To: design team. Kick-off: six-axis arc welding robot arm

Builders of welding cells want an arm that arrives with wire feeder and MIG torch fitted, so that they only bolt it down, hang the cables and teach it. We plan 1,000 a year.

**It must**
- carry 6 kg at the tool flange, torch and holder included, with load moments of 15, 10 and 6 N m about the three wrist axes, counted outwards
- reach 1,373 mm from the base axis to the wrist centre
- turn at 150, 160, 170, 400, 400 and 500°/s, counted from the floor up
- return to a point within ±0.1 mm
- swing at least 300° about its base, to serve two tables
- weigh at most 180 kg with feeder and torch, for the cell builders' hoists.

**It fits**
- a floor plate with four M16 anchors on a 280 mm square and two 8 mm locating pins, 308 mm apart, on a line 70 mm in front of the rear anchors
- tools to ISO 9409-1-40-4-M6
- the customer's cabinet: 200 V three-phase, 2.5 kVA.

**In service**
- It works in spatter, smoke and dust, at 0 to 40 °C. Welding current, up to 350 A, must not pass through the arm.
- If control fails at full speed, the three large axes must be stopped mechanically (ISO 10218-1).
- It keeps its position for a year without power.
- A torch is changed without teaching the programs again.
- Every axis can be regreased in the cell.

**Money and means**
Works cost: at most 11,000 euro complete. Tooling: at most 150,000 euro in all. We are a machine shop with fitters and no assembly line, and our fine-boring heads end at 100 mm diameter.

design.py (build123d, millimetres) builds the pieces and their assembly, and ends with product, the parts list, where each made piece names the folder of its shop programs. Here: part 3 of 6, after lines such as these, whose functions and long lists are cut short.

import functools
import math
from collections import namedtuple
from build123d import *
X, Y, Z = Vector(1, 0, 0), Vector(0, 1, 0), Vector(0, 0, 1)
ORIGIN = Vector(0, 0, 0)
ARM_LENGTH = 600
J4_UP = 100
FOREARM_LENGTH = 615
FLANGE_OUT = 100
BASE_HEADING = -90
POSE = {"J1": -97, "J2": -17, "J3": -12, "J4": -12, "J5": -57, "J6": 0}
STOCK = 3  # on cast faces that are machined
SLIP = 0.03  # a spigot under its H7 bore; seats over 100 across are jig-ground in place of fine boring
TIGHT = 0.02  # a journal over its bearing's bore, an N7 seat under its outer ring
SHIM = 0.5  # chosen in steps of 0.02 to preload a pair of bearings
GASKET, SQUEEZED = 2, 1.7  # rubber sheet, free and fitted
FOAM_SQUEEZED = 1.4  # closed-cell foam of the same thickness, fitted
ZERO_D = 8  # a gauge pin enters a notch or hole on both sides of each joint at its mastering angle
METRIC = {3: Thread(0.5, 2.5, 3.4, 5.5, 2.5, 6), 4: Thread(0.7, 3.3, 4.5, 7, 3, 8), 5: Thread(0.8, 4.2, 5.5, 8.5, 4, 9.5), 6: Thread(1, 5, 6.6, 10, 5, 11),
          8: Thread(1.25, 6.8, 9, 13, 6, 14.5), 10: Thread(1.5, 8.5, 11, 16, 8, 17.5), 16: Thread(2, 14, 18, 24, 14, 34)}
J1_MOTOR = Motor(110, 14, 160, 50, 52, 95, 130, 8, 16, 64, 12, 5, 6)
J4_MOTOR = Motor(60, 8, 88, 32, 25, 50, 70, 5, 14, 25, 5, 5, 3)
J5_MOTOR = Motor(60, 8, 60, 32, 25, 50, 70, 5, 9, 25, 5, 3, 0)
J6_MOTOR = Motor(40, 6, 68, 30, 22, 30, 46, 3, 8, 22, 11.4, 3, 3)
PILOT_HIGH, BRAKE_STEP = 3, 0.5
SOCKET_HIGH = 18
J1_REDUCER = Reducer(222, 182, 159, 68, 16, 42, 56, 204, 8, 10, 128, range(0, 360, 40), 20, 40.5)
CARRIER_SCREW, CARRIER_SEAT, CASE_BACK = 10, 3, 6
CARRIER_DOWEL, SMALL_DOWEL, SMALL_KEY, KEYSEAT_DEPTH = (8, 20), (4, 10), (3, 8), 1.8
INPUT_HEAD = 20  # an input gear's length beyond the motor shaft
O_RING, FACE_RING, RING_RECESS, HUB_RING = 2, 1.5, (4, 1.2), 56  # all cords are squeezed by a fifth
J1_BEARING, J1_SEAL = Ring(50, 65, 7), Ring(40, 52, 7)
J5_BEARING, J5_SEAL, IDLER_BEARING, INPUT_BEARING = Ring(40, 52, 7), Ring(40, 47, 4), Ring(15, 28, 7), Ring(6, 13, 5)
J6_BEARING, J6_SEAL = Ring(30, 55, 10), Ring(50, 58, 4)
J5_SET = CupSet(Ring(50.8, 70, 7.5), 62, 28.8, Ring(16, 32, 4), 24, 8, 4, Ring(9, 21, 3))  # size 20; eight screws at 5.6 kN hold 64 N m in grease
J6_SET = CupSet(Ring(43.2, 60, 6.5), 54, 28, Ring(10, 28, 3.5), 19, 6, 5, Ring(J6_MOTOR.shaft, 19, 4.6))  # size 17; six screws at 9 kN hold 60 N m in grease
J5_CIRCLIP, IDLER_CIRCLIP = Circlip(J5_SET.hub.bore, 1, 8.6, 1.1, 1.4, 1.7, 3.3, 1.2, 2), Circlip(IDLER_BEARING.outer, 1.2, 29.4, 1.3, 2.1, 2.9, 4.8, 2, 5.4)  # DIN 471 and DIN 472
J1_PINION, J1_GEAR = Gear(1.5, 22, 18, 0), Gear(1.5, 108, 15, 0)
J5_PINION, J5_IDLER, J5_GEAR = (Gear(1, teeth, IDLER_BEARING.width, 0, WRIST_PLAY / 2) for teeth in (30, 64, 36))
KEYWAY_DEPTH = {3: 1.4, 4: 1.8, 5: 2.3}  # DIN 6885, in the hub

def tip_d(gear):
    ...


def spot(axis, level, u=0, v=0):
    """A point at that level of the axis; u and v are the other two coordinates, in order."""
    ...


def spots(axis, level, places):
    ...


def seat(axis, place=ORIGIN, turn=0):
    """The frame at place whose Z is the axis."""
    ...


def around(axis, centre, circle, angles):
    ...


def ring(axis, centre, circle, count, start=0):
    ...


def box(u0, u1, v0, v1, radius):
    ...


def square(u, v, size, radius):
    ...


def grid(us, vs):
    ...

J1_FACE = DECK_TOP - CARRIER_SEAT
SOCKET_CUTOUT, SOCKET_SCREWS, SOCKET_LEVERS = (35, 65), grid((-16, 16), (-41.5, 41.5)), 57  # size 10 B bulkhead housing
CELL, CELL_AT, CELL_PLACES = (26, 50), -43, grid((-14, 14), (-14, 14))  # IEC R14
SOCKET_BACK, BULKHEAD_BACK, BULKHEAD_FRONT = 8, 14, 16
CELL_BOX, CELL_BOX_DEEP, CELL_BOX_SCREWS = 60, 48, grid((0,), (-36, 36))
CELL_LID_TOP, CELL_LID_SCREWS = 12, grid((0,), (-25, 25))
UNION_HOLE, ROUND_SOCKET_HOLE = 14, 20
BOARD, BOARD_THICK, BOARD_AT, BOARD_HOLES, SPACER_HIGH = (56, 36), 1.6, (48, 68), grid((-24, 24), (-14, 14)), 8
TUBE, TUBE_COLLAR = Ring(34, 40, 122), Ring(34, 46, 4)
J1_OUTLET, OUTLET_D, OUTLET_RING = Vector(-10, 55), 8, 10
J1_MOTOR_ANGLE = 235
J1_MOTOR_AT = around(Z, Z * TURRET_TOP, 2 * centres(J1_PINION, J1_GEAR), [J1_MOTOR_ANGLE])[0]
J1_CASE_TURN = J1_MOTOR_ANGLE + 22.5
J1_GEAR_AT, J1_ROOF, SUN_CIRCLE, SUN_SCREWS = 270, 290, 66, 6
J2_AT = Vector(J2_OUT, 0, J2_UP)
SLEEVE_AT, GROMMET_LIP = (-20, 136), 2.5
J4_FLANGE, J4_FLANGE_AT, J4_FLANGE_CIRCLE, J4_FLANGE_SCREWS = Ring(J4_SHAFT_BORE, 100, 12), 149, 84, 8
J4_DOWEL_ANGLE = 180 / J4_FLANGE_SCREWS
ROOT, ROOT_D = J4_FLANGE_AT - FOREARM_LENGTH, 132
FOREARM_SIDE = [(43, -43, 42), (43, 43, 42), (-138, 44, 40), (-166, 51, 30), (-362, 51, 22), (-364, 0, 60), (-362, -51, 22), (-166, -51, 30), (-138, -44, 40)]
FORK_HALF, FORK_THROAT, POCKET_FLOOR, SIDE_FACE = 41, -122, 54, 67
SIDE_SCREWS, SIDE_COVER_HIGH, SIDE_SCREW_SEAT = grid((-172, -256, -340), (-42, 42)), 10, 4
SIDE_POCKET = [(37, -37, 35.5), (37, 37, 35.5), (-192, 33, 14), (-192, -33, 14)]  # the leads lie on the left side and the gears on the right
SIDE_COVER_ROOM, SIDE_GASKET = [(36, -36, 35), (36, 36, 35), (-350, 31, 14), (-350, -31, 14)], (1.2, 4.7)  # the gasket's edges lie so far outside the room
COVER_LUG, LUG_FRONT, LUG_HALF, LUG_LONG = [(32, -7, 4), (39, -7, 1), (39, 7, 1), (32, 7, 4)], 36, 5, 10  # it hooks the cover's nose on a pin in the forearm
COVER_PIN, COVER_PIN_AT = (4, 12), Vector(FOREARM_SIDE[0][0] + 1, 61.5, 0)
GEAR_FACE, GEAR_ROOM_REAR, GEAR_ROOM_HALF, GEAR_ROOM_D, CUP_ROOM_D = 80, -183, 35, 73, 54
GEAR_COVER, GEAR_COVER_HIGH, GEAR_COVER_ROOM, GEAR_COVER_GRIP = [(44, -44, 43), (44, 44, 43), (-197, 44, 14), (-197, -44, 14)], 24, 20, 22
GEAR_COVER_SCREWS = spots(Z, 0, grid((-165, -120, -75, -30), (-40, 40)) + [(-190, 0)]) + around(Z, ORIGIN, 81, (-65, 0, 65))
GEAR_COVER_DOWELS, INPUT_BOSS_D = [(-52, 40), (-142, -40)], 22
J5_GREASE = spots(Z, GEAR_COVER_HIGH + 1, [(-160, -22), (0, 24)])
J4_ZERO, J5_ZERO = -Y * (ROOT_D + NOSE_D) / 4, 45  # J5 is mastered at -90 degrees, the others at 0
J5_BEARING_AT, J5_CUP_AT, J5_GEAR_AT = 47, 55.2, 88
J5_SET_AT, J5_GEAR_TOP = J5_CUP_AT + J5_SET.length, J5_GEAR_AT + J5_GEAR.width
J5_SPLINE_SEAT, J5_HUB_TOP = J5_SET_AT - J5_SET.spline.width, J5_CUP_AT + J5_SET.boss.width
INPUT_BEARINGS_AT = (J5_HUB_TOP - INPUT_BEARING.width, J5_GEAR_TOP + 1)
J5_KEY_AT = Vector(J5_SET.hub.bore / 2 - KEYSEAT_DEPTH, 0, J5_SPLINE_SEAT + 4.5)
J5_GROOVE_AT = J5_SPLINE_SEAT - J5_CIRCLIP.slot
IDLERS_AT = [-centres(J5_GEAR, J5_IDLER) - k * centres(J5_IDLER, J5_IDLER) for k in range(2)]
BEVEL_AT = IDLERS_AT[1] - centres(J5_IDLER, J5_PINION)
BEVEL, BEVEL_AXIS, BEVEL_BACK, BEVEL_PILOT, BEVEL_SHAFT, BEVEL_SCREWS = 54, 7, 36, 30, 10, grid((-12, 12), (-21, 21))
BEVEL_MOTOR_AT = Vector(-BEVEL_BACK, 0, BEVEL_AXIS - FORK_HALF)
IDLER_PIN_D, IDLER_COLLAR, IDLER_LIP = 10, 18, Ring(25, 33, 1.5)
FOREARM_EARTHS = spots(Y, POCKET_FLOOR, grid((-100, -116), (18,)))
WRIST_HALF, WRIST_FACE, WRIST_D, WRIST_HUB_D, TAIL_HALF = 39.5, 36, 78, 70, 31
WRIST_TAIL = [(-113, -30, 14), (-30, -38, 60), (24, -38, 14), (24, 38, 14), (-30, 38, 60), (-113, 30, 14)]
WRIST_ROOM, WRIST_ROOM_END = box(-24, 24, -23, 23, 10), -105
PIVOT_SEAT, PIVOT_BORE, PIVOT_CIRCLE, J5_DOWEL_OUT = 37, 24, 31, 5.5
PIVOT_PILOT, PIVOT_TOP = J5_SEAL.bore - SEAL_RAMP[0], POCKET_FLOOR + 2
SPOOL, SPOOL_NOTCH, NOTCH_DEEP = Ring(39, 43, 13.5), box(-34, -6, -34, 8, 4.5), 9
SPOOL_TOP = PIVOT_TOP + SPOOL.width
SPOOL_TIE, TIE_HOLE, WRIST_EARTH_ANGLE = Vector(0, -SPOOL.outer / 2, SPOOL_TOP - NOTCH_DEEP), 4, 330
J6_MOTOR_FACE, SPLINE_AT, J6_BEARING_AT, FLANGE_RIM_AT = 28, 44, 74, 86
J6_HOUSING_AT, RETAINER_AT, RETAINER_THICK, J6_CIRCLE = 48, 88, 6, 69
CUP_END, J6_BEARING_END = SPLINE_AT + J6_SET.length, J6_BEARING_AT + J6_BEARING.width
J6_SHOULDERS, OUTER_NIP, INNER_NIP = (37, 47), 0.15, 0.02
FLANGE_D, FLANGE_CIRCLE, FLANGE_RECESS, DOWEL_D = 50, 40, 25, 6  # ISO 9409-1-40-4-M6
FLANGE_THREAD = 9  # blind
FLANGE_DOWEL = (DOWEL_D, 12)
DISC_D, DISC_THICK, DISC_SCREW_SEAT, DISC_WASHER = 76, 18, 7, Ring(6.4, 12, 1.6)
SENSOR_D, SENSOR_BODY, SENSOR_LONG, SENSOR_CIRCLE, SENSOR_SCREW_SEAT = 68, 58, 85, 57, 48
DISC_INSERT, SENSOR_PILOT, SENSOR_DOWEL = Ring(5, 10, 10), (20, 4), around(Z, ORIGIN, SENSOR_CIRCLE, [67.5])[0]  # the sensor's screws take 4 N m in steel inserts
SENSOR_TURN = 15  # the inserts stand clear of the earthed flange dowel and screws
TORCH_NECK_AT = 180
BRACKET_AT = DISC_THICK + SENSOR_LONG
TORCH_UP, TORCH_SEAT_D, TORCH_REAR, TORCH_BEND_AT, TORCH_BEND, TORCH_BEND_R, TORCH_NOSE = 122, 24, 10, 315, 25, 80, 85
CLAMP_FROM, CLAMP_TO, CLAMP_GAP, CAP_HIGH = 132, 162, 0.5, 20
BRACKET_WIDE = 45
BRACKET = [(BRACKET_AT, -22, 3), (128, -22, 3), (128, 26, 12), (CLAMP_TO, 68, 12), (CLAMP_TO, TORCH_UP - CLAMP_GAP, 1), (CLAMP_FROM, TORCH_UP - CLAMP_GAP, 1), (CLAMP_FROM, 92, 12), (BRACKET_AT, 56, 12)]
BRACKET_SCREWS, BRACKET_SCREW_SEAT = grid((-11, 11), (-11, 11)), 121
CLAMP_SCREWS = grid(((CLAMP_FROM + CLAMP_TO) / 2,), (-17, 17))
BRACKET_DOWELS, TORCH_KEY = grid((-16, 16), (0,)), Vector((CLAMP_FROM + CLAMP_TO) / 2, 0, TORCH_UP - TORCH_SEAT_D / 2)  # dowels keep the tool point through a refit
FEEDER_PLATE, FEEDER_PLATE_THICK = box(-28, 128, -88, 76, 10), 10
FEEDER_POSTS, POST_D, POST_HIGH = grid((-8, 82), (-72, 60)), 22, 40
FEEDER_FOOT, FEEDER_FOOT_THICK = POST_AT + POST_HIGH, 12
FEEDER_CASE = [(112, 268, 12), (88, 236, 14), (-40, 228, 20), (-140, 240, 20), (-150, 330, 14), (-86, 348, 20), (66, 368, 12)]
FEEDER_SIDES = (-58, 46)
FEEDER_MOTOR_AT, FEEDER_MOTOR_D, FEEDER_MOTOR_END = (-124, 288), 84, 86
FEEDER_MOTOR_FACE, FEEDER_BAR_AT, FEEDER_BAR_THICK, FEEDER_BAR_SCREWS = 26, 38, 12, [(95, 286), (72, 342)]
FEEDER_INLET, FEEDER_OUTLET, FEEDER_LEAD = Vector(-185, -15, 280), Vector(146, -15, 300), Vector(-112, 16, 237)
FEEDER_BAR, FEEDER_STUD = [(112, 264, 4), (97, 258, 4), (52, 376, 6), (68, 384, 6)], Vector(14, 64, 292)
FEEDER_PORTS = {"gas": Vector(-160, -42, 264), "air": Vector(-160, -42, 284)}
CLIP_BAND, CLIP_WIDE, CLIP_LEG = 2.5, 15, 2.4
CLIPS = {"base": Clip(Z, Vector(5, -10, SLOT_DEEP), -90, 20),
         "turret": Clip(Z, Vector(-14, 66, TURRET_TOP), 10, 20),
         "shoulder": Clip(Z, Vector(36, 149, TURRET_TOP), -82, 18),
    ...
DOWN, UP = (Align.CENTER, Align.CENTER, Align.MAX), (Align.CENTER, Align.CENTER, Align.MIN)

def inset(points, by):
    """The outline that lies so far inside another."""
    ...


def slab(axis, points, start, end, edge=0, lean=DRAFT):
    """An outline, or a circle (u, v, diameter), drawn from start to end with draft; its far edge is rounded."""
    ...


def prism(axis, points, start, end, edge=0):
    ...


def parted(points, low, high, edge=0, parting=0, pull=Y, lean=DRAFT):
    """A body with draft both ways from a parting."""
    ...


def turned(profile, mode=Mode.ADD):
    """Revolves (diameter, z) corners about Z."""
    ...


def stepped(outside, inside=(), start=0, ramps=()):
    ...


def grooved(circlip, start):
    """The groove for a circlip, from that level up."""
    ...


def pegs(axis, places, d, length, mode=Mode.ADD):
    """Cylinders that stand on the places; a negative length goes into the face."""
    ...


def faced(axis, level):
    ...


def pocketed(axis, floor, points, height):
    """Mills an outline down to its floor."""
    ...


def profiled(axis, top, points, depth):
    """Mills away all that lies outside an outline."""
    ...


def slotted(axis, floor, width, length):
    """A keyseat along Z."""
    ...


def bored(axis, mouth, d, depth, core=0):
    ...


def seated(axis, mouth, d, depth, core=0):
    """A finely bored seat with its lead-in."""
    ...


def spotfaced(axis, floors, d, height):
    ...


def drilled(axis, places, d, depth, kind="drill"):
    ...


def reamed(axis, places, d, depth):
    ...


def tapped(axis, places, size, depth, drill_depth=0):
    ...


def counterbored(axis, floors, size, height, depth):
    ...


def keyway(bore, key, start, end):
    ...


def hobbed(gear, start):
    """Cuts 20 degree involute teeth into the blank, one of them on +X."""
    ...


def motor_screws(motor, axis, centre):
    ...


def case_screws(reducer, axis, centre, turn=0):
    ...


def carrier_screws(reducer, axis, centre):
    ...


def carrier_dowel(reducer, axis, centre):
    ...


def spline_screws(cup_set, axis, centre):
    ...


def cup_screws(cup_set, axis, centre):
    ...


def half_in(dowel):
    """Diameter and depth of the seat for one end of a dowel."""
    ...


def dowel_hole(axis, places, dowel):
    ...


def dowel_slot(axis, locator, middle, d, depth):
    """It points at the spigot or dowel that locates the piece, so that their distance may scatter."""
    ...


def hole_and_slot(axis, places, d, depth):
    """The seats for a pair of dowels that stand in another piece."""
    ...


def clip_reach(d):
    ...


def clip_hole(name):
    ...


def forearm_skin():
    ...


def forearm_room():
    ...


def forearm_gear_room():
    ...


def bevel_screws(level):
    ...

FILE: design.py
def make_forearm():
    wall, idlers = POCKET_FLOOR - FORK_HALF, spots(Y, -POCKET_FLOOR, grid(IDLERS_AT, (0,)))
    with BuildPart() as forearm:
        add(forearm_skin())
        add([forearm_room(), forearm_gear_room()], mode=Mode.SUBTRACT)
        faced(Y, SIDE_FACE)
        pocketed(Y, POCKET_FLOOR, SIDE_POCKET, SIDE_FACE - POCKET_FLOOR)
        pocketed(Y, SIDE_FACE - FOAM_SQUEEZED, inset(SIDE_COVER_ROOM, -SIDE_GASKET[1] - 0.2), FOAM_SQUEEZED)
        faced(-Y, -GEAR_FACE)
        bored(-Y, -Y * GEAR_FACE, CUP_ROOM_D, GEAR_FACE - POCKET_FLOOR)
        seated(-Y, -Y * GEAR_FACE, J5_SET.spline.outer, GEAR_FACE - J5_SPLINE_SEAT, CUP_ROOM_D)
        for side in (Y, -Y):
            seated(side, side * POCKET_FLOOR, J5_BEARING.outer - TIGHT, J5_BEARING.width)
            seated(side, side * J5_BEARING_AT, J5_SEAL.outer, J5_SEAL.width + 0.5)
            bored(side, side * (J5_BEARING_AT - J5_SEAL.width), J5_SEAL.bore + 3, 6)
        tapped(Y, spots(Y, SIDE_FACE, SIDE_SCREWS), 5, 10)
        tapped(Y, [clip_hole("pocket"), *FOREARM_EARTHS], 5, 8)
        reamed(X, [COVER_PIN_AT], COVER_PIN[0], 8)
        tapped(-Y, [Vector(p.X, -GEAR_FACE, p.Y) for p in GEAR_COVER_SCREWS] + spline_screws(J5_SET, Y, -Y * J5_SPLINE_SEAT), 3, 9.5)
        dowel_hole(-Y, spots(Y, -GEAR_FACE, GEAR_COVER_DOWELS), SMALL_DOWEL)
        spotfaced(-Y, idlers, IDLER_COLLAR + 2, 5)
        reamed(-Y, idlers, IDLER_PIN_D, wall + STOCK + 1)
        spotfaced(-Y, [Vector(BEVEL_AT, -POCKET_FLOOR)], BEVEL_PILOT + 4, STOCK)
        seated(-Y, Vector(BEVEL_AT, -POCKET_FLOOR), BEVEL_PILOT, wall + STOCK + 3)
        counterbored(-Y, bevel_screws(5 - POCKET_FLOOR), 5, 5 + STOCK, wall)
        spotfaced(-Y, [Vector(0, -FORK_HALF + 2, J5_ZERO)], ZERO_D, GEAR_FACE - FORK_HALF + 2)
        pocketed(Y, -FORK_HALF, square(BEVEL_AT, 0, BEVEL + 8, 11), 6)
        pocketed(Y, CLIPS["forearm"].foot.Y, box(-348, -318, -14, 28, 9), 3)
        tapped(Y, [clip_hole("forearm")], 5, 8)
        faced(-X, ROOT)
        seated(-X, X * ROOT, J4_FLANGE.outer, J4_FLANGE.width, 66)
        tapped(-X, ring(X, X * (ROOT + J4_FLANGE.width), J4_FLANGE_CIRCLE, J4_FLANGE_SCREWS), 6, 16)
        dowel_hole(-X, around(X, X * (ROOT + J4_FLANGE.width), J4_FLANGE_CIRCLE, [J4_DOWEL_ANGLE]), FLANGE_DOWEL)
        bored(-X, J4_ZERO + X * ROOT, ZERO_D, 20)
    return forearm.part


@functools.cache
def forearm_cover_skin():
    return slab(Z, FOREARM_SIDE, -2, SIDE_COVER_HIGH, 7) + slab(Z, COVER_LUG, -2, -LUG_LONG)


@functools.cache
def forearm_cover_room():
    return slab(Z, SIDE_COVER_ROOM, -2, SIDE_COVER_HIGH - 5, 3) - prism(Z, COVER_LUG, -2, SIDE_COVER_HIGH)


def make_forearm_cover():
    round_lug = [box(-380, COVER_LUG[0][0] - 1, -62, 62, 11), box(5, 62, LUG_HALF, 60, 11), box(5, 62, -60, -LUG_HALF, 11), box(LUG_FRONT, 64, -25, 25, 11)]
    with BuildPart() as cover:
        add(forearm_cover_skin())
        add(forearm_cover_room(), mode=Mode.SUBTRACT)
        for field in round_lug:
            pocketed(-Z, 0, field, LUG_LONG)
        drilled(X, [Vector(LUG_FRONT, 0, COVER_PIN_AT.Y - SIDE_FACE)], COVER_PIN[0] + 0.1, 6)
        counterbored(Z, spots(Z, SIDE_SCREW_SEAT, SIDE_SCREWS), 5, 7, SIDE_SCREW_SEAT)
    return cover.part


def make_forearm_gasket():
    with BuildPart() as gasket:
        add(prism(Z, inset(SIDE_COVER_ROOM, -SIDE_GASKET[1]), 0, GASKET))
        add(prism(Z, inset(SIDE_COVER_ROOM, -SIDE_GASKET[0]), 0, GASKET), mode=Mode.SUBTRACT)
    return gasket.part


@functools.cache
def gear_cover_skin():
    with BuildPart() as skin:
        add(slab(Z, GEAR_COVER, -2, GEAR_COVER_HIGH, 3))
        add([slab(Z, (p.X, p.Y, 13), GEAR_COVER_HIGH - 1, p.Z + 2) for p in J5_GREASE])
        add(slab(Z, (0, 0, INPUT_BOSS_D), GEAR_COVER_HIGH - 1, GEAR_COVER_HIGH + 2, 1.5))
        add(slab(Z, (0, J5_ZERO, ZERO_D + 2), GEAR_COVER_HIGH, -2), mode=Mode.SUBTRACT)
    return skin.part


@functools.cache
def gear_cover_room():
    with BuildPart() as room:
        add(slab(Z, box(GEAR_ROOM_REAR, 0, -GEAR_ROOM_HALF, GEAR_ROOM_HALF, 11), -2, GEAR_COVER_ROOM, 3))
        add(slab(Z, (0, 0, GEAR_ROOM_D), -2, GEAR_COVER_ROOM - 1, 4))
        add(slab(Z, (0, 0, INPUT_BOSS_D), GEAR_COVER_HIGH, INPUT_BEARINGS_AT[1] - GEAR_FACE - 2), mode=Mode.SUBTRACT)
    return room.part


def make_gear_cover():
    heads, mouth = [p + Z * GEAR_COVER_GRIP for p in GEAR_COVER_SCREWS], Z * (INPUT_BEARINGS_AT[1] - GEAR_FACE)
    with BuildPart() as cover:
        add(gear_cover_skin())
        add(gear_cover_room(), mode=Mode.SUBTRACT)
        faced(-Z, 0)
        bored(-Z, mouth - Z * STOCK, INPUT_BOSS_D + 2, STOCK)
        seated(-Z, mouth, INPUT_BEARING.outer, INPUT_BEARING.width + 0.2)
        bored(-Z, mouth + Z * INPUT_BEARING.width, INPUT_BEARING.outer - 3, 0.7)
        hole_and_slot(-Z, spots(Z, 0, GEAR_COVER_DOWELS), *half_in(SMALL_DOWEL))
        spotfaced(Z, heads, 8, GEAR_COVER_HIGH - GEAR_COVER_GRIP + 1)
        drilled(Z, heads, METRIC[3].clear, GEAR_COVER_GRIP + 0.5)
        spotfaced(Z, J5_GREASE, 14, STOCK)
        tapped(Z, J5_GREASE, 6, 8)
    return cover.part


def make_j5_pinion():
    with BuildPart() as pinion:
        stepped([(tip_d(J5_PINION), J5_PINION.width)], [(BEVEL_SHAFT - TIGHT, J5_PINION.width)])
        keyway(BEVEL_SHAFT, 3, 0, J5_PINION.width)
        hobbed(J5_PINION, 0)
    return pinion.part


def make_j5_idler():  # its bearing's outer ring lies between a lip and a circlip, and the teeth are centred on the balls
    hub = IDLER_BEARING.width + IDLER_CIRCLIP.slot + IDLER_CIRCLIP.edge
    with BuildPart() as idler:
        stepped([(IDLER_LIP.outer, 0), (tip_d(J5_IDLER), J5_IDLER.width), (IDLER_LIP.outer, hub)], [(IDLER_LIP.bore, 0), (IDLER_BEARING.outer - TIGHT / 2, hub)], -IDLER_LIP.width)
        grooved(IDLER_CIRCLIP, IDLER_BEARING.width)
        hobbed(J5_IDLER, 0)
    return idler.part


def make_idler_pin():  # the bearing's inner ring slips on, and a screw clamps it on the collar
    top = J5_GEAR_TOP - 0.3
    with BuildPart() as pin:
        stepped([(IDLER_PIN_D + 1.5 * TIGHT, POCKET_FLOOR), (IDLER_COLLAR, J5_GEAR_AT), (IDLER_BEARING.bore - TIGHT / 2, top)], start=FORK_HALF + 1)
        tapped(Z, [Z * top], 4, 8)
    return pin.part


def make_j5_gear():  # its shaft holds the wave generator between a shoulder and a circlip, and runs in a bearing in the hub and one in the gear cover
    journal, shoulder = INPUT_BEARING.bore + TIGHT / 4, INPUT_BEARING.bore + 2
    inner, outer = INPUT_BEARINGS_AT
    with BuildPart() as gear:
        stepped([(journal, J5_HUB_TOP), (shoulder, J5_GROOVE_AT - J5_CIRCLIP.edge), (J5_SET.hub.bore + TIGHT / 2, J5_SET_AT + J5_SET.hub.width), (J5_SET.hub.bore + 5, J5_GEAR_AT),
                 (tip_d(J5_GEAR), J5_GEAR_TOP), (shoulder, outer), (journal, outer + INPUT_BEARING.width - 0.5)], start=inner + 0.5)
        grooved(J5_CIRCLIP, J5_GROOVE_AT)
        slotted(X, J5_KEY_AT, *SMALL_KEY)
        hobbed(J5_GEAR, J5_GEAR_AT)
    return gear.part

def make_j5_hub():  # the cup's screws go through it into the wrist; its seal track is hardened and plunge-ground
    with BuildPart() as hub:
        stepped([(PIVOT_PILOT - TIGHT / 2, WRIST_HALF), (J5_BEARING.bore - TIGHT / 2, POCKET_FLOOR), (J5_BEARING.bore + 4, J5_CUP_AT), (J5_SET.boss.bore - TIGHT / 2, J5_HUB_TOP)],
                start=PIVOT_SEAT, ramps=[WRIST_HALF])
        seated(Z, Z * J5_HUB_TOP, INPUT_BEARING.outer, INPUT_BEARING.width)
        bored(Z, Z * INPUT_BEARINGS_AT[0], INPUT_BEARING.outer - 3, 0.5)
        drilled(Z, cup_screws(J5_SET, Z, Z * J5_CUP_AT), METRIC[J5_SET.cup_screw].clear, J5_CUP_AT - PIVOT_SEAT + 0.5)
        dowel_slot(-Z, Z * PIVOT_SEAT, Vector(J5_DOWEL_OUT, 0, PIVOT_SEAT), *half_in(SMALL_DOWEL))
    return hub.part


def pivot_screws(axis, level):
    """Six that hold the pivot, and the wrist's earth screw."""
    return around(axis, axis * level, PIVOT_CIRCLE, [*range(0, 360, 60), WRIST_EARTH_ANGLE])


def make_j5_pivot():  # the J6 leads come up its bore and out of the notch, and are tied to the spool there; its journal is ground
    with BuildPart() as pivot:
        stepped([(PIVOT_PILOT - TIGHT / 2, WRIST_HALF), (J5_BEARING.bore - TIGHT / 2, POCKET_FLOOR + SHIM), (SPOOL.outer, SPOOL_TOP)], [(PIVOT_BORE, PIVOT_TOP), (SPOOL.bore, SPOOL_TOP)],
                PIVOT_SEAT, ramps=[WRIST_HALF])
        pocketed(Z, SPOOL_TOP - NOTCH_DEEP, SPOOL_NOTCH, NOTCH_DEEP)
        drilled(Z, pivot_screws(Z, PIVOT_TOP), METRIC[3].clear, PIVOT_TOP - PIVOT_SEAT + 0.5)
        drilled(-Y, [SPOOL_TIE], TIE_HOLE, 3)
    return pivot.part


# ================================================================ wrist
@functools.cache
def wrist_skin():
    with BuildPart() as skin:
        add(parted(WRIST_TAIL, -TAIL_HALF, TAIL_HALF, 11))
        add(parted((0, 0, WRIST_HUB_D), -WRIST_HALF - 2, WRIST_HALF + 2, 4))
        add(prism(X, (0, 0, WRIST_D + 0.5), WRIST_FACE + 4, 4, 10))
        add(parted(box(-150, WRIST_FACE + 2.5, -60, 60, 5), -60, 60), mode=Mode.INTERSECT)
    return skin.part


@functools.cache
def wrist_room():
    with BuildPart() as room:
        add(prism(X, WRIST_ROOM, WRIST_FACE + 4, WRIST_ROOM_END, 6))
        pegs(Y, [ORIGIN], PIVOT_BORE - 4, WRIST_HALF + 2)
    return room.part


def make_wrist_housing():
    with BuildPart() as wrist:
        add(wrist_skin())
        add(wrist_room(), mode=Mode.SUBTRACT)
        for side in (1, -1):
            faced(Y * side, side * WRIST_HALF)
            seated(Y * side, Y * side * WRIST_HALF, PIVOT_PILOT, WRIST_HALF - PIVOT_SEAT)
        tapped(-Y, cup_screws(J5_SET, Y, -Y * PIVOT_SEAT), J5_SET.cup_screw, 9.2)
        tapped(Y, pivot_screws(Y, PIVOT_SEAT), 3, 7.2)
        bored(Y, Y * PIVOT_SEAT, PIVOT_BORE, 14, PIVOT_BORE - 4)
        dowel_hole(-Y, [Vector(J5_DOWEL_OUT, -PIVOT_SEAT, 0)], SMALL_DOWEL)
        bored(-Y, Vector(-J5_ZERO, -TAIL_HALF - 1, 0), ZERO_D, 5)
        faced(X, WRIST_FACE)
        seated(X, X * WRIST_FACE, J6_SET.spline.outer, WRIST_FACE - J6_MOTOR_FACE + 0.5, 44)
        tapped(X, ring(X, X * WRIST_FACE, J6_CIRCLE, 6, 30), 4, 13.5)
    return wrist.part


def j6_screw_holes(top, bottom):
    drilled(Z, ring(Z, Z * top, J6_CIRCLE, 6, 30), METRIC[4].clear, top - bottom + 0.5)


def make_j6_motor_plate():
    with BuildPart() as plate:
        stepped([(J6_SET.spline.outer - SLIP, WRIST_FACE), (WRIST_D, J6_HOUSING_AT)],
                [(J6_MOTOR.pilot + RING_RECESS[0], J6_MOTOR_FACE + RING_RECESS[1]), (J6_MOTOR.pilot, SPLINE_AT - 4), (J6_SET.spline.outer, J6_HOUSING_AT)], J6_MOTOR_FACE)
        j6_screw_holes(J6_HOUSING_AT, WRIST_FACE)
        tapped(-Z, motor_screws(J6_MOTOR, Z, Z * J6_MOTOR_FACE), J6_MOTOR.screw, 7)
    return plate.part


def make_j6_housing():
    shoulder, top = SPLINE_AT + J6_SET.spline.width, RETAINER_AT - OUTER_NIP
    with BuildPart() as housing:
        stepped([(WRIST_D, top)], [(J6_SET.spline.outer, shoulder), (J6_SHOULDERS[1], J6_BEARING_AT), (J6_BEARING.outer - TIGHT, top)], J6_HOUSING_AT)
        j6_screw_holes(top, J6_HOUSING_AT)
        tapped(-Z, spline_screws(J6_SET, Z, Z * shoulder), 3, 7)
    return housing.part


def make_j6_retainer():  # its spigot centres the seal on the bearing's seat
    top = RETAINER_AT + RETAINER_THICK
    with BuildPart() as retainer:
        stepped([(J6_BEARING.outer - TIGHT - SLIP, RETAINER_AT), (WRIST_D, top)], [(J6_SHOULDERS[1], FLANGE_RIM_AT - 0.5), (FLANGE_D + 1, top - J6_SEAL.width), (J6_SEAL.outer, top)], J6_BEARING_END)
        j6_screw_holes(top, RETAINER_AT)
        bored(Z, Vector(-WRIST_D / 2, 0, top), ZERO_D, 2)
    return retainer.part


def make_j6_clamp_disc():
    with BuildPart() as disc:
        add(prism(Z, (0, 0, J6_SHOULDERS[0]), CUP_END, J6_BEARING_AT))
        pegs(Z, [Z * CUP_END], J6_SET.boss.bore + 0.2, J6_BEARING_AT - CUP_END, Mode.SUBTRACT)
        drilled(Z, cup_screws(J6_SET, Z, Z * J6_BEARING_AT), METRIC[J6_SET.cup_screw].clear, J6_BEARING_AT - CUP_END)
    return disc.part


def flange_screws(level):
    return ring(Z, Z * level, FLANGE_CIRCLE, 4, 45)


def make_tool_flange():
    journal = J6_BEARING_AT + INNER_NIP
    with BuildPart() as flange:
        stepped([(J6_SET.boss.bore - SLIP, journal), (J6_BEARING.bore + TIGHT / 2, J6_BEARING_END + SHIM), (J6_SHOULDERS[0], FLANGE_RIM_AT), (FLANGE_D, FLANGE_OUT)],
                start=CUP_END - 3, ramps=[FLANGE_RIM_AT])
        tapped(-Z, cup_screws(J6_SET, Z, Z * journal), J6_SET.cup_screw, 8)
        seated(Z, Z * FLANGE_OUT, FLANGE_RECESS, 6)
        tapped(Z, flange_screws(FLANGE_OUT), 6, FLANGE_THREAD)
        reamed(Z, around(Z, Z * FLANGE_OUT, FLANGE_CIRCLE, [90]), DOWEL_D, 6)
    return flange.part


# ================================================================ torch holder
def make_insulating_disc():
    with BuildPart() as disc:
        stepped([(FLANGE_RECESS - 2 * SLIP, 0), (DISC_D, DISC_THICK)], start=-5)
        spotfaced(Z, flange_screws(DISC_SCREW_SEAT), DISC_WASHER.outer + 1, DISC_THICK - DISC_SCREW_SEAT)
        drilled(Z, flange_screws(DISC_SCREW_SEAT), METRIC[6].clear, DISC_SCREW_SEAT + 0.5)
        tapped(Z, ring(Z, Z * DISC_THICK, SENSOR_CIRCLE, 4, SENSOR_TURN), DISC_INSERT.outer, DISC_INSERT.width + 0.5, DISC_THICK - 4.5)
        seated(Z, Z * DISC_THICK, *SENSOR_PILOT)
        dowel_slot(Z, Z * DISC_THICK, SENSOR_DOWEL + Z * DISC_THICK, *half_in(SMALL_DOWEL))
        reamed(-Z, around(Z, ORIGIN, FLANGE_CIRCLE, [90]), DOWEL_D, 7)
        bored(-Z, -X * WRIST_D / 2, ZERO_D, 6)
    return disc.part


def make_torch_bracket():
    with BuildPart() as bracket:
        add(prism(Y, inset(BRACKET, -1), -BRACKET_WIDE / 2, BRACKET_WIDE / 2))
        profiled(Y, BRACKET_WIDE / 2, BRACKET, BRACKET_WIDE)
        seated(X, Vector(CLAMP_TO, 0, TORCH_UP), TORCH_SEAT_D, CLAMP_TO - CLAMP_FROM + 0.5)
        counterbored(X, spots(X, BRACKET_SCREW_SEAT, BRACKET_SCREWS), 6, 7, BRACKET_SCREW_SEAT - BRACKET_AT)
        hole_and_slot(-X, spots(X, BRACKET_AT, BRACKET_DOWELS), *half_in(SMALL_DOWEL))
        tapped(Z, spots(Z, TORCH_UP - CLAMP_GAP, CLAMP_SCREWS), 5, 12)
        dowel_hole(Z, [TORCH_KEY + Z * 0.5], SMALL_DOWEL)
    return bracket.part


def make_torch_clamp():
    with BuildPart() as cap:
        with Locations(((CLAMP_FROM + CLAMP_TO) / 2, 0, TORCH_UP + CLAMP_GAP)):
            Box(CLAMP_TO - CLAMP_FROM, BRACKET_WIDE, CAP_HIGH, align=UP)
        drilled(Z, spots(Z, TORCH_UP + CLAMP_GAP + CAP_HIGH, CLAMP_SCREWS), METRIC[5].clear, CAP_HIGH + 0.5)
        seated(X, Vector(CLAMP_TO, 0, TORCH_UP), TORCH_SEAT_D, CLAMP_TO - CLAMP_FROM + 0.5)
    return cap.part


# ================================================================ bought: motors and reducers
def sleeve(*rows):
    """Revolves rings (bore, diameter, from z, to z)."""
    for bore, d, z0, z1 in rows:
        turned([(bore, z0), (d, z0), (d, z1), (bore, z1)])


def motor_outline(motor, edge=0, less=0):
    """The frame's section, its corners cut back for the flange screws."""
    half = motor.square / 2 - less
    flat = (motor.circle - METRIC[motor.screw].head - 3) / math.sqrt(2) - half - 2 * less
    octagon = [(half, -flat), (half, flat), (flat, half), (-flat, half), (-half, flat), (-half, -flat), (-flat, -half), (flat, -half)]
    return [(u, v, edge + 2) for u, v in octagon]


def motor_shell(motor, top, bottom, edge=0, less=0):
    add(prism(Z, motor_outline(motor, edge, less), top, bottom, edge))


def motor_sockets(motor):
    """Mouth and way out of the power socket and of the encoder socket; the J6 motor's stand just proud of its side, under the hollow pivot."""
    half, brake, cap = motor.square / 2, -motor.stator - motor.brake / 2, -motor.stator - motor.brake - motor.cap / 2
    if motor is J6_MOTOR:
        return [(Vector(half + 2, 0, z - J6_MOTOR_FACE), X) for z in (4.5, -4.5)]
    if motor.square == J4_MOTOR.square:
        return [(Vector(half + 6, y, 8 - motor.stator), -Z) for y in (-7, 7)]
    return [(Vector(half + SOCKET_HIGH, 0, z), X) for z in (brake, cap)]


def make_motor_case(motor):
    with BuildPart() as case:
        add(prism(Z, square(0, 0, motor.square, motor.square / 9), 0, -motor.flange))
        motor_shell(motor, -motor.flange, -motor.stator)
        sleeve((0, motor.pilot - SLIP, 0, PILOT_HIGH))
        mouth, out = motor_sockets(motor)[0]
        if out == -Z:
            with Locations((mouth.X - 1, 0, mouth.Z)):
                Box(12, 28, 20, align=UP)
        elif motor is J6_MOTOR:
            with Locations((mouth.X - 2, 0, -J6_MOTOR_FACE)):
                Box(4, 14, 22)
        pegs(Z, motor_screws(motor, Z, ORIGIN), METRIC[motor.screw].clear, -motor.flange, Mode.SUBTRACT)
        pegs(Z, [-Z * motor.flange], 0.55 * motor.square + 1, -motor.stator, Mode.SUBTRACT)
        Hole(motor.shaft / 2 + 2.05)
    return case.part


def make_motor_rotor(motor):
    with BuildPart() as rotor:
        sleeve((0, motor.shaft, motor.collar, motor.reach - 0.3), (0, motor.shaft + 4, -motor.stator - motor.brake - 10, motor.collar),
               (0, 0.55 * motor.square, 2 - motor.stator, -motor.flange - 2), (0, 0.5 * motor.square, -motor.stator - motor.brake - 8, -motor.stator - motor.brake - 6))
        with Locations((motor.shaft / 2, 0, (motor.collar + motor.reach) / 2)):
            Box(2 * KEYWAY_DEPTH[motor.key] - 0.6, motor.key - SLIP, 0.7 * (motor.reach - motor.collar))
        if motor.end_screw:
            pegs(Z, [Z * motor.reach], motor.end_screw, -3 * motor.end_screw, Mode.SUBTRACT)
    return rotor.part


def make_motor_brake(motor):
    with BuildPart() as brake:
        motor_shell(motor, -motor.stator, -motor.stator - motor.brake, less=BRAKE_STEP)
        if motor.square > J4_MOTOR.square:
            pegs(X, [motor_sockets(motor)[0][0]], 24, -SOCKET_HIGH - 2)
        Hole(motor.shaft / 2 + 2.05)
    return brake.part


def make_motor_encoder(motor):
    top = -motor.stator - motor.brake
    with BuildPart() as cap:
        motor_shell(motor, top, top - motor.cap, motor.square / 14, 2)
        if motor.square > J4_MOTOR.square:
            pegs(X, [motor_sockets(motor)[1][0]], 16, -SOCKET_HIGH - 4)
        pegs(Z, [Z * top], 0.6 * motor.square, 5 - motor.cap, Mode.SUBTRACT)
    return cap.part


def o_ring_at(reducer):
    return reducer.flange_to + 6


def make_reducer_case(reducer):
    groove, bore = o_ring_at(reducer), reducer.carrier_d + 0.1
    with BuildPart() as case:
        sleeve((bore, reducer.body_d - SLIP, CASE_BACK, groove - 1.4), (bore, reducer.body_d - 3.2, CASE_BACK, reducer.body_to), (bore, reducer.body_d - SLIP, groove + 1.4, reducer.body_to),
               (reducer.carrier_d - 15, reducer.flange_d, reducer.flange_from, reducer.flange_to))
        pegs(Z, case_screws(reducer, Z, Z * reducer.flange_from), METRIC[reducer.screw].clear, reducer.flange_to - reducer.flange_from, Mode.SUBTRACT)
    return case.part


def make_reducer_carrier(reducer):
    with BuildPart() as carrier:
        sleeve((reducer.bore, reducer.carrier_d - SLIP, 0, reducer.flange_from - 0.05), (reducer.bore, reducer.carrier_d - 15.2, 0, reducer.length),
               (reducer.bore, reducer.carrier_d - SLIP, reducer.flange_to + 0.05, reducer.length))
        pegs(Z, carrier_screws(reducer, Z, ORIGIN), CARRIER_SCREW, 20, Mode.SUBTRACT)
        pegs(Z, carrier_dowel(reducer, Z, ORIGIN), CARRIER_DOWEL[0], CARRIER_DOWEL[1] / 2 + 1, Mode.SUBTRACT)  # H7
        if reducer is J1_REDUCER:
            pegs(Z, [Z * reducer.length], J1_BEARING.outer, -J1_BEARING.width, Mode.SUBTRACT)
            pegs(Z, [Z * reducer.length], J1_BEARING.outer - 5, -J1_BEARING.width - 1, Mode.SUBTRACT)
            pegs(Z, [Z * reducer.length], J1_BEARING.bore + 1, -24, Mode.SUBTRACT)
            pegs(Z, [Z * 4.6], TUBE.outer + 3.2, 2.8, Mode.SUBTRACT)
            discs = (reducer.flange_from + reducer.flange_to) / 2  # grease leaves from between the cycloid discs
            pegs(Z, [J1_OUTLET], OUTLET_D, discs + OUTLET_D, Mode.SUBTRACT)
            pegs(Y, [J1_OUTLET + Z * discs], OUTLET_D - 1, 25, Mode.SUBTRACT)
    return carrier.part


def make_j1_sun_gear():
    top = J1_GEAR_AT - J1_FACE
    with BuildPart() as sun:
        sleeve((TUBE.outer + 3, J1_BEARING.bore - SLIP, 35, top + 3), (TUBE.outer + 3, J1_BEARING.bore + TIGHT, 50, top), (TUBE.outer + 3, J1_BEARING.bore + 4, J1_REDUCER.length, top),
               (TUBE.outer + 3, SUN_CIRCLE + 12, top - 6.5, top))
        pegs(Z, ring(Z, Z * top, SUN_CIRCLE, SUN_SCREWS), 5, -7, Mode.SUBTRACT)
    return sun.part


def make_input_gear(motor, reducer):
    with BuildPart() as gear:
        sleeve((motor.shaft, reducer.bore - 2, motor.collar, motor.reach), (METRIC[6].clear, reducer.bore - 2, motor.reach, motor.reach + 4),
               (METRIC[6].clear, 18, motor.reach, motor.reach + INPUT_HEAD))
        with Locations((motor.shaft / 2, 0, motor.collar)):
            Box(2 * KEYWAY_DEPTH[motor.key], motor.key, motor.reach - motor.collar, align=UP, mode=Mode.SUBTRACT)
    return gear.part


def make_bevel_case():
    """Z is the output axis, from the mounting face; the motor comes from -X."""
    motor, neck = BEVEL_MOTOR_AT, J5_GEAR_AT - FORK_HALF - 2
    with BuildPart() as case:
        add(prism(Z, square(0, 0, BEVEL, 6), 0, motor.Z - 24, 3))
        add(prism(X, square(0, motor.Z, J5_MOTOR.square, 7), -BEVEL_BACK, 4 - BEVEL / 2))
        sleeve((0, BEVEL_PILOT - SLIP, 0, 10), (0, BEVEL_PILOT - 1, 10, neck))
        pegs(Z, [Z * -46], BEVEL_SHAFT + 5.1, 46 + neck, Mode.SUBTRACT)
        pegs(Z, [Z * -14], 46, -10, Mode.SUBTRACT)
        pegs(Z, spots(Z, 0, BEVEL_SCREWS), 5, -10, Mode.SUBTRACT)
        pegs(X, [motor], J5_MOTOR.pilot, PILOT_HIGH + 0.5, Mode.SUBTRACT)
        pegs(X, [motor], J5_MOTOR.shaft + 7.1, J5_MOTOR.reach + 0.05, Mode.SUBTRACT)
        pegs(X, [motor], 14.1, BEVEL_BACK, Mode.SUBTRACT)
        pegs(X, motor_screws(J5_MOTOR, X, motor), J5_MOTOR.screw, 10, Mode.SUBTRACT)
    return case.part


def make_bevel_output():
    shoulder = J5_GEAR_AT - FORK_HALF
    with BuildPart() as shaft:
        sleeve((0, BEVEL_SHAFT + 5, -45, shoulder), (0, 44, -23.9, -14.1), (0, BEVEL_SHAFT, 0, shoulder + J5_PINION.width - 0.2))
        with Locations((BEVEL_SHAFT / 2, 0, shoulder + J5_PINION.width / 2)):
            Box(2.2, 3 - SLIP, J5_PINION.width - 0.5)
        pegs(Z, [Z * (shoulder + J5_PINION.width)], 4, -10, Mode.SUBTRACT)
    return shaft.part


def make_bevel_pinion():
    with BuildPart() as pinion:
        sleeve((J5_MOTOR.shaft, J5_MOTOR.shaft + 7, J5_MOTOR.collar, J5_MOTOR.reach), (0, 14, J5_MOTOR.reach, J5_MOTOR.reach + 2.5))
        with Locations((J5_MOTOR.shaft / 2, 0, J5_MOTOR.collar)):
            Box(2 * KEYWAY_DEPTH[J5_MOTOR.key], J5_MOTOR.key, J5_MOTOR.reach - J5_MOTOR.collar, align=UP, mode=Mode.SUBTRACT)
    return pinion.part


def make_circular_spline(cup_set):
    """Z runs from the set's open face to the end of its cup."""
    bore, outer, width = cup_set.spline
    with BuildPart() as spline:
        race_ring(bore, outer - TIGHT, width)
        pegs(Z, spline_screws(cup_set, Z, ORIGIN), 3.5, width, Mode.SUBTRACT)
    return spline.part


def make_flexspline(cup_set):
    d, boss, floor = cup_set.spline.bore - 0.3, cup_set.boss, cup_set.length - 0.8
    with BuildPart() as cup:
        sleeve((d - 1.5, d, 0, floor), (boss.bore, d, floor - 0.7, floor), (boss.bore, boss.outer, cup_set.length - boss.width, cup_set.length))
        pegs(Z, cup_screws(cup_set, Z, Z * cup_set.length), METRIC[cup_set.cup_screw].clear, -boss.width, Mode.SUBTRACT)
    return cup.part


def make_wave_generator(cup_set):
    hub = cup_set.hub
    with BuildPart() as plug:
        sleeve((hub.bore, hub.outer, -hub.width, 1), (hub.bore, cup_set.spline.bore - 2.1, 0.3, cup_set.spline.width))
        keyway(hub.bore, SMALL_KEY[0], -hub.width, cup_set.length)
    return plug.part


# ================================================================ bought: standard parts
def balls(size):
    """Pitch diameter and ball diameter of a bearing."""
    return (size.bore + size.outer) / 2, (size.outer - size.bore) / 4


def race_ring(land, fit_d, width, start=0):
    """A ring whose fitting diameter has broken edges."""
    broken = fit_d + math.copysign(0.8, land - fit_d)
    turned([(d, start + z) for d, z in ((land, 0), (broken, 0), (fit_d, 0.4), (fit_d, width - 0.4), (broken, width), (land, width))])


def make_outer_ring(size):
    pitch, ball = balls(size)
    with BuildPart() as race:
        race_ring(pitch + 0.6 * ball, size.outer, size.width)
        with Locations(Z * size.width / 2):
            Torus(pitch / 2, ball / 2 + 0.04, mode=Mode.SUBTRACT)
    return race.part


def make_inner_ring(size):
    pitch, ball = balls(size)
    with BuildPart() as race:
        race_ring(pitch - 0.6 * ball, size.bore, size.width)
        with Locations(Z * size.width / 2):
            Torus(pitch / 2, ball / 2)
    return race.part


def make_lip_seal(size):
    bore, outer, width = size
    rim = min((outer - bore) / 4, 3)
    with BuildPart() as seal:
        turned([(bore + rim, 0), (outer + 4 * TIGHT, 0), (outer + 4 * TIGHT, width), (outer - rim, width), (outer - rim, 1.5), (bore + 2 * rim, 1.5), (bore + 1.5 * rim, width - 0.5),
                (bore + 0.7 * rim, width - 0.5), (bore, 0.7 * width)])
    return seal.part


def make_o_ring(mean_d, cord=O_RING):
    with BuildPart() as seal:
        Torus(mean_d / 2, cord / 2)
    return seal.part


def make_grommet(size):
    bore, hole, wall = size
    with BuildPart() as grommet:
        sleeve((bore, hole + 5, -GROMMET_LIP, 0), (bore, hole, 0, wall), (bore, hole + 5, wall, wall + GROMMET_LIP))
        ends = grommet.edges().filter_by(GeomType.CIRCLE).group_by(Axis.Z)
        fillet(ends[0] + ends[-1], 2)
    return grommet.part


def make_spring(spring):
    """A coil with ground ends, drawn 0.1 longer than it is fitted."""
    long = spring.fitted + 0.2
    path = Helix(long / spring.turns, long, (spring.d - spring.wire) / 2, center=-Z * long / 2)
    with BuildPart() as coil:
        with BuildSketch(Plane(path @ 0, z_dir=path % 0)):
            Circle(spring.wire / 2)
        sweep(path=path, is_frenet=True)
        Box(2 * spring.d, 2 * spring.d, long - 0.1, mode=Mode.INTERSECT)
    return coil.part


def make_wave_washer(size, sheet):
    """Three waves, drawn 0.2 into the ring that they press."""
    swing = (size.width + 0.2 - sheet) / 2
    angles = [math.radians(10 * k) for k in range(36)]
    rims = [Edge.make_spline([(d / 2 * math.cos(a), d / 2 * math.sin(a), swing * (1 + math.cos(3 * a))) for a in angles], periodic=True) for d in size[:2]]
    with BuildPart() as washer:
        extrude(Face.make_surface_from_curves(*rims), amount=sheet, dir=Z)
    return washer.part


def make_sleeve(bore, d, length):
    with BuildPart() as piece:
        sleeve((bore, d, 0, length))
    return piece.part


def make_dowel(size, length):
    d = size + TIGHT / 2  # m6
    with BuildPart() as pin:
        turned([(0, 0), (d - 1, 0), (d, 0.5), (d, length - 0.5), (d - 1, length), (0, length)])
    return pin.part


def make_key(width, length):
    with BuildPart() as key:
        with BuildSketch(Plane.ZY):
            SlotOverall(length, width)
        extrude(amount=width, dir=X)
    return key.part


def make_circlip(size):
    """As it lies in its groove, on a shaft or in a bore; the band thins toward the two lugs at -Y."""
    floor, out = size.groove / 2, math.copysign(1, size.d - size.groove)
    eye, across = floor + out * (size.lug - size.hole), size.gap / 2 + size.hole
    with BuildPart() as circlip:
        with BuildSketch(mode=Mode.PRIVATE) as waste:
            Circle(size.d)
            with Locations((0, 0.2 * out * size.back)):
                Circle(floor + 0.8 * out * size.back, mode=Mode.SUBTRACT if out > 0 else Mode.INTERSECT)
            Rectangle(2 * (across + size.hole), size.d, align=(Align.CENTER, Align.MAX), mode=Mode.SUBTRACT)
        with BuildSketch():
            Circle(max(floor, floor + out * size.lug))
            Circle(min(floor, floor + out * size.lug), mode=Mode.SUBTRACT)
            add(waste.sketch, mode=Mode.SUBTRACT)
            Rectangle(size.gap, size.d, align=(Align.CENTER, Align.MAX), mode=Mode.SUBTRACT)
            with Locations(grid((-across, across), [-math.sqrt(eye ** 2 - across ** 2)])):
                Circle(size.hole / 2, mode=Mode.SUBTRACT)
        extrude(amount=size.thick)
    return circlip.part


def hexagon(across, start, end, mode=Mode.ADD):
    with BuildSketch(Plane.XY.offset(start)) as flats:
        RegularPolygon(across / 2, 6, major_radius=False)
    extrude(flats.sketch, amount=end - start, mode=mode)


@functools.cache
def make_screw(standard, size, length):
    thread = METRIC[size]
    shank = [(0, -length), (size - thread.pitch, -length), (size, thread.pitch / 2 - length), (size, 0)]
    with BuildPart() as screw:
        if standard == "ISO4762":
            turned(shank + [(thread.head, 0), (thread.head, 0.9 * size), (thread.head - 0.2 * size, size), (0, size)])
            hexagon(thread.key, 0.45 * size, size, Mode.SUBTRACT)
        elif standard == "ISO7380":
            turned(shank + [(1.9 * size, 0), (1.9 * size, 0.08 * size), (1.7 * size, 0.22 * size), (0.76 * size, 0.55 * size), (0, 0.55 * size)])
            hexagon(0.6 * size, 0.1 * size, size, Mode.SUBTRACT)
        elif standard == "ISO4026":
            turned(shank + [(0, 0)])
            hexagon(size / 2, -0.4 * size, 0, Mode.SUBTRACT)
        else:
            turned(shank + [(0, 0)])
            hexagon(thread.head, 0, round(0.63 * size, 1))
    return screw.part


def make_grease_nipple():
    with BuildPart() as nipple:
        turned([(2.5, -5.5), (5, -5.5), (6, -5), (6, 3), (4.9, 4.4), (4.9, 5.8), (6.5, 6.8), (6.5, 7.9), (3.2, 10.5), (0, 10.5), (0, 3), (2.5, 3)])
        hexagon(7, 0, 3)
    return nipple.part


def make_buffer(stop):
    with BuildPart() as buffer:
        sleeve((0.97 * stop.d, stop.sleeve_d, stop.free - stop.sleeve_long, stop.free))
        fillet(buffer.edges().filter_by(GeomType.CIRCLE).group_by(SortBy.RADIUS)[-1], 1)
    return buffer.part


def make_board_spacer():
    with BuildPart() as spacer:
        hexagon(5.5, 0, SPACER_HIGH)
        sleeve((0, 3, -5, 0))
        pegs(Z, [Z * SPACER_HIGH], 3, -6, Mode.SUBTRACT)
    return spacer.part


@functools.cache
def make_clip(d):
    """A rubber-lined P-clip; the bundle runs along Y."""
    middle = d / 2 + CLIP_BAND
    with BuildPart() as clip:
        with BuildSketch(Plane.XZ):
            Rectangle(clip_reach(d) + 5.5, CLIP_LEG, align=Align.MIN)
            with Locations((0, middle)):
                Circle(middle)
                Circle(d / 2, mode=Mode.SUBTRACT)
        extrude(amount=CLIP_WIDE / 2, both=True)
        fillet(clip.edges().filter_by(Axis.Z).group_by(Axis.X)[-1], 6)
        pegs(Z, [X * clip_reach(d)], 5.3, CLIP_LEG, Mode.SUBTRACT)
    return clip.part


# ================================================================ bought: panel fittings, Z out of the panel
def make_panel_socket():
    half = SOCKET_LEVERS / 2
    with BuildPart() as socket:
        for end in (1, -1):  # two locking levers, open
            add(prism(X, [(end * 14, 12, 3), (end * 38, 14, 3), (end * 47, 32, 3), (end * 38, 36, 3), (end * 14, 24, 3)], -half, half))
        add(prism(Z, box(2.5 - half, half - 2.5, -36, 36, 1), 4, 40), mode=Mode.SUBTRACT)
        pegs(X, spots(X, -half, grid((-20, 20), (18,))), 6, SOCKET_LEVERS)
        add(prism(Z, box(-21.5, 21.5, -46.5, 46.5, 4), 0, 4))
        add(prism(Z, box(-20, 20, -35, 35, 4), 4, 28))
        Box(SOCKET_CUTOUT[0] - 2, SOCKET_CUTOUT[1] - 2, SOCKET_BACK, align=DOWN)
        with Locations(Z * 28):
            Box(32, 62, 14, align=DOWN, mode=Mode.SUBTRACT)
        pegs(Z, spots(Z, 0, SOCKET_SCREWS), METRIC[4].clear, 4, Mode.SUBTRACT)
        pegs(Z, spots(Z, 4, SOCKET_SCREWS), METRIC[4].counterbore, 36, Mode.SUBTRACT)
    return socket.part


def make_cell_box():
    with BuildPart() as case:
        add(prism(Z, box(-33, 33, -41, 41, 6), 0, 4))
        add(prism(Z, square(0, 0, CELL_BOX, 6), -CELL_BOX_DEEP, CELL_LID_TOP, 3))
        pegs(Z, spots(Z, CELL_LID_TOP, CELL_LID_SCREWS), 3, -14, Mode.SUBTRACT)
        pegs(Z, spots(Z, CELL_AT, CELL_PLACES), CELL[0] + 0.3, CELL[1] + 0.1, Mode.SUBTRACT)
        pegs(Z, spots(Z, 0, CELL_BOX_SCREWS), METRIC[4].clear, 4, Mode.SUBTRACT)
        split(bisect_by=Plane.XY.offset(CELL_AT + CELL[1]), keep=Keep.BOTTOM)
    return case.part


def make_cell_box_lid():
    with BuildPart() as lid:
        add(prism(Z, square(0, 0, CELL_BOX, 6), CELL_AT + CELL[1], CELL_LID_TOP, 2))
        pegs(Z, spots(Z, CELL_LID_TOP, CELL_LID_SCREWS), METRIC[3].clear, -6, Mode.SUBTRACT)
    return lid.part


def make_cell():
    with BuildPart() as cell:
        sleeve((0, CELL[0], 0, CELL[1] - 1.5), (0, 7, 0, CELL[1]))
    return cell.part


def make_bulkhead(d):
    with BuildPart() as fitting:
        hexagon(d + 3, 0, 4)
        sleeve((0, d, -BULKHEAD_BACK, BULKHEAD_FRONT))
        pegs(Z, [Z * BULKHEAD_FRONT], d - 6, -10, Mode.SUBTRACT)
        if d == UNION_HOLE:
            Hole(2)
        else:
            pegs(Z, [Z * BULKHEAD_FRONT], d - 9, -10)
    return fitting.part


def make_bulkhead_nut(d):
    with BuildPart() as nut:
        hexagon(d + 4, -4, 0)
        Hole(d / 2)
    return nut.part


# ================================================================ bought: welding equipment
def dowel_sockets(axis, places):
    pegs(axis, places, SMALL_DOWEL[0], -SMALL_DOWEL[1] / 2 - 0.5, Mode.SUBTRACT)  # H7


def make_collision_sensor():
    with BuildPart() as sensor:
        turned([(0, 0), (SENSOR_D, 0), (SENSOR_D, 8), (SENSOR_D - 2, 9), (SENSOR_D, 10), (SENSOR_D, SENSOR_BODY - 2), (SENSOR_D - 4, SENSOR_BODY), (44, SENSOR_BODY), (44, SENSOR_BODY + 4),
                (38, SENSOR_BODY + 8), (38, SENSOR_BODY + 12), (46, SENSOR_BODY + 15), (46, SENSOR_LONG), (0, SENSOR_LONG)])
        pegs(Z, ring(Z, ORIGIN, SENSOR_CIRCLE, 4, SENSOR_TURN), METRIC[5].clear, SENSOR_BODY, Mode.SUBTRACT)
        pegs(Z, ring(Z, Z * SENSOR_SCREW_SEAT, SENSOR_CIRCLE, 4, SENSOR_TURN), 9, SENSOR_BODY, Mode.SUBTRACT)
        pegs(Z, spots(Z, SENSOR_LONG, BRACKET_SCREWS), 6, -13, Mode.SUBTRACT)
        pegs(-Z, [ORIGIN], SENSOR_PILOT[0] - SLIP, SENSOR_PILOT[1] - 0.5)
        dowel_sockets(-Z, [SENSOR_DOWEL])
        dowel_sockets(Z, spots(Z, SENSOR_LONG, BRACKET_DOWELS))
    return sensor.part


def make_torch_body():
    with BuildPart() as body:
        turned([(6, 85), (44, 85), (44, 96), (38, 99), (38, CLAMP_FROM - 1), (TORCH_SEAT_D, CLAMP_FROM - 1), (TORCH_SEAT_D, CLAMP_TO + 1), (30, CLAMP_TO + 1), (30, 172), (22, TORCH_NECK_AT), (6, TORCH_NECK_AT)])
        dowel_sockets(-Y, [Vector(0, -TORCH_SEAT_D / 2, TORCH_KEY.X)])  # sets the torch's roll and reach
    return body.part


def make_torch_handle():
    with BuildPart() as handle:
        turned([(6, 36), (42, 36), (48, 40), (48, 82), (44, 85), (6, 85)])
    return handle.part


def make_torch_nut():
    with BuildPart() as nut:
        sleeve((0, 32, TORCH_REAR, 36))
        hexagon(41, TORCH_REAR + 6, 32)
        Hole(3)
    return nut.part


def torch_bend():
    """The frame at the end of the neck's bend."""
    return Pos(0, -TORCH_BEND_R, TORCH_BEND_AT) * Rot(TORCH_BEND, 0, 0) * Pos(0, TORCH_BEND_R, 0)


def make_torch_neck():
    with BuildPart() as neck:
        sleeve((6, 18, TORCH_NECK_AT, TORCH_BEND_AT))
        revolve(neck.faces().sort_by(Axis.Z)[-1], Axis((0, -TORCH_BEND_R, TORCH_BEND_AT), X), TORCH_BEND)
    return neck.part


def make_gas_nozzle():
    with BuildPart() as nozzle:
        turned([(14, 0), (24, 0), (24, TORCH_NOSE - 25), (18, TORCH_NOSE), (15, TORCH_NOSE), (20, TORCH_NOSE - 25), (20, 20), (14, 20)])
    return nozzle.part


def make_gas_diffuser():
    with BuildPart() as diffuser:
        sleeve((6, 14, 0, TORCH_NOSE - 30))
        pegs(X, [Vector(-8, 0, 40)], 3, 16, Mode.SUBTRACT)
    return diffuser.part


def make_contact_tip():
    with BuildPart() as tip:
        turned([(1.4, TORCH_NOSE - 38), (6, TORCH_NOSE - 38), (6, TORCH_NOSE - 30), (9, TORCH_NOSE - 30), (9, TORCH_NOSE - 8), (4, TORCH_NOSE), (1.4, TORCH_NOSE)])
    return tip.part


def make_feeder_post():
    with BuildPart() as post:
        sleeve((0, POST_D - 3, 0, POST_HIGH), (0, 8, 0.5 - FEEDER_PLATE_THICK, 0))
        hexagon(POST_D, 6, POST_HIGH - 6)
        pegs(Z, [Z * POST_HIGH], 8, -15, Mode.SUBTRACT)
    return post.part


def feeder_motor_screws(level):
    return ring(Y, spot(Y, level, *FEEDER_MOTOR_AT), 60, 2, 70)

def make_feeder_case():
    far, near = FEEDER_SIDES
    with BuildPart() as case:
        add(parted(FEEDER_CASE, far, near, 7))
        for x, _ in FEEDER_POSTS[::2]:
            add(prism(Z, box(x - 13, x + 13, FEEDER_POSTS[0][1] - 12, FEEDER_POSTS[1][1] + 12, 11), FEEDER_FOOT, FEEDER_FOOT + FEEDER_FOOT_THICK))
        add(slab(X, (FEEDER_OUTLET.Y, FEEDER_OUTLET.Z, 74), 70, FEEDER_OUTLET.X, 8, 14))
        add(prism(X, (FEEDER_INLET.Y, FEEDER_INLET.Z, 26), -140, FEEDER_INLET.X, 4))
        add([prism(X, (port.Y, port.Z, 12), -135, port.X, 1) for port in FEEDER_PORTS.values()])
        pegs(X, FEEDER_PORTS.values(), 4, 15, Mode.SUBTRACT)
        add(prism(Z, (-136, -10, 20), 325, 352, 3))  # roll pressure knob
        add(prism(Y, [(58, 258, 8), (-62, 246, 8), (-66, 312, 8), (40, 326, 8)], near, near - 6), mode=Mode.SUBTRACT)
        add(prism(Y, [(44, 338, 3), (-70, 323, 3), (-71, 333, 3), (42, 348, 3)], near, near - 4), mode=Mode.SUBTRACT)
        add([prism(Y, box(x - 2, x + 2, 329 + x / 8, 346 + x / 8, 1), near - 5, near - 1) for x in (-46, -22, 2, 26)])  # ribs across the groove
        for roll in ((14, 292), (-34, 284)):
            add(prism(Y, (*roll, 36), near - 6, near + 4, 4))
        add(prism(Y, (FEEDER_STUD.X, FEEDER_STUD.Z, 22), near, FEEDER_STUD.Y + 11, 4))
        pegs(Z, spots(Z, FEEDER_FOOT, FEEDER_POSTS), METRIC[8].clear, FEEDER_FOOT_THICK, Mode.SUBTRACT)
        pegs(Y, [spot(Y, FEEDER_MOTOR_FACE, *FEEDER_MOTOR_AT)], FEEDER_MOTOR_D, 30, Mode.SUBTRACT)
        pegs(Y, feeder_motor_screws(FEEDER_MOTOR_FACE) + spots(Y, FEEDER_BAR_AT, FEEDER_BAR_SCREWS), 5, -12, Mode.SUBTRACT)
        pegs(Y, spots(Y, FEEDER_BAR_AT, FEEDER_BAR_SCREWS), 7, FEEDER_BAR_THICK, Mode.SUBTRACT)
        add([make_feeder_lid(), prism(Y, inset(FEEDER_BAR, -0.3), FEEDER_BAR_AT, FEEDER_BAR_AT + FEEDER_BAR_THICK)], mode=Mode.SUBTRACT)
    return case.part


def make_feeder_motor():
    with BuildPart() as motor:
        add(prism(Y, (*FEEDER_MOTOR_AT, FEEDER_MOTOR_D), FEEDER_MOTOR_FACE, FEEDER_MOTOR_END, 5))
        pegs(Y, feeder_motor_screws(FEEDER_MOTOR_FACE), METRIC[5].clear, FEEDER_MOTOR_END, Mode.SUBTRACT)
        pegs(Y, feeder_motor_screws(FEEDER_MOTOR_END), METRIC[5].counterbore, -5, Mode.SUBTRACT)
    return motor.part


def make_feeder_lid():
    with BuildPart() as lid:
        add(prism(Y, [(56, 364, 2), (-88, 345, 2), (-89, 355, 3), (55, 376, 3)], -46, 34, 1.5))
    return lid.part


def make_feeder_bar():
    with BuildPart() as bar:
        add(prism(Y, FEEDER_BAR, FEEDER_BAR_AT, FEEDER_BAR_AT + FEEDER_BAR_THICK))
        pegs(Y, spots(Y, FEEDER_BAR_AT, FEEDER_BAR_SCREWS), METRIC[5].clear, FEEDER_BAR_THICK, Mode.SUBTRACT)
    return bar.part


# ================================================================ places
def meshed(driver, turn, toward, follower):
    """The turn at which a gear that lies in that direction meshes with the driver."""
    return toward + 180 - (180 - (toward - turn) * driver.teeth) / follower.teeth


ON_BASE = Rot(0, 0, BASE_HEADING)
ON_TURRET = ON_BASE * Rot(0, 0, POSE["J1"])
ON_ARM = ON_TURRET * Pos(J2_AT) * Rot(0, POSE["J2"], 0)
ON_ELBOW = ON_ARM * Pos(0, 0, ARM_LENGTH) * Rot(0, -POSE["J3"], 0)
ON_FOREARM = ON_ELBOW * Pos(FOREARM_LENGTH, 0, J4_UP) * Rot(POSE["J4"], 0, 0)
ON_WRIST = ON_FOREARM * Rot(0, -POSE["J5"], 0)
ON_TOOL = ON_WRIST * Pos(FLANGE_OUT, 0, 0) * Rot(POSE["J6"], 0, 0)

AT_J1_CARRIER = ON_BASE * Pos(0, 0, J1_FACE)
AT_J1_CASE = ON_TURRET * seat(Z, Z * J1_FACE, J1_CASE_TURN)
AT_J1_GEAR = ON_TURRET * Pos(0, 0, J1_GEAR_AT)
AT_J1_MOTOR = ON_TURRET * seat(-Z, J1_MOTOR_AT, 0)
AT_J1_PINION = ON_TURRET * seat(Z, J1_MOTOR_AT - Z * J1_MOTOR.reach, meshed(J1_GEAR, 0, J1_MOTOR_ANGLE, J1_PINION))
AT_J1_ROTOR = AT_J1_PINION * seat(-Z, Z * J1_MOTOR.reach)
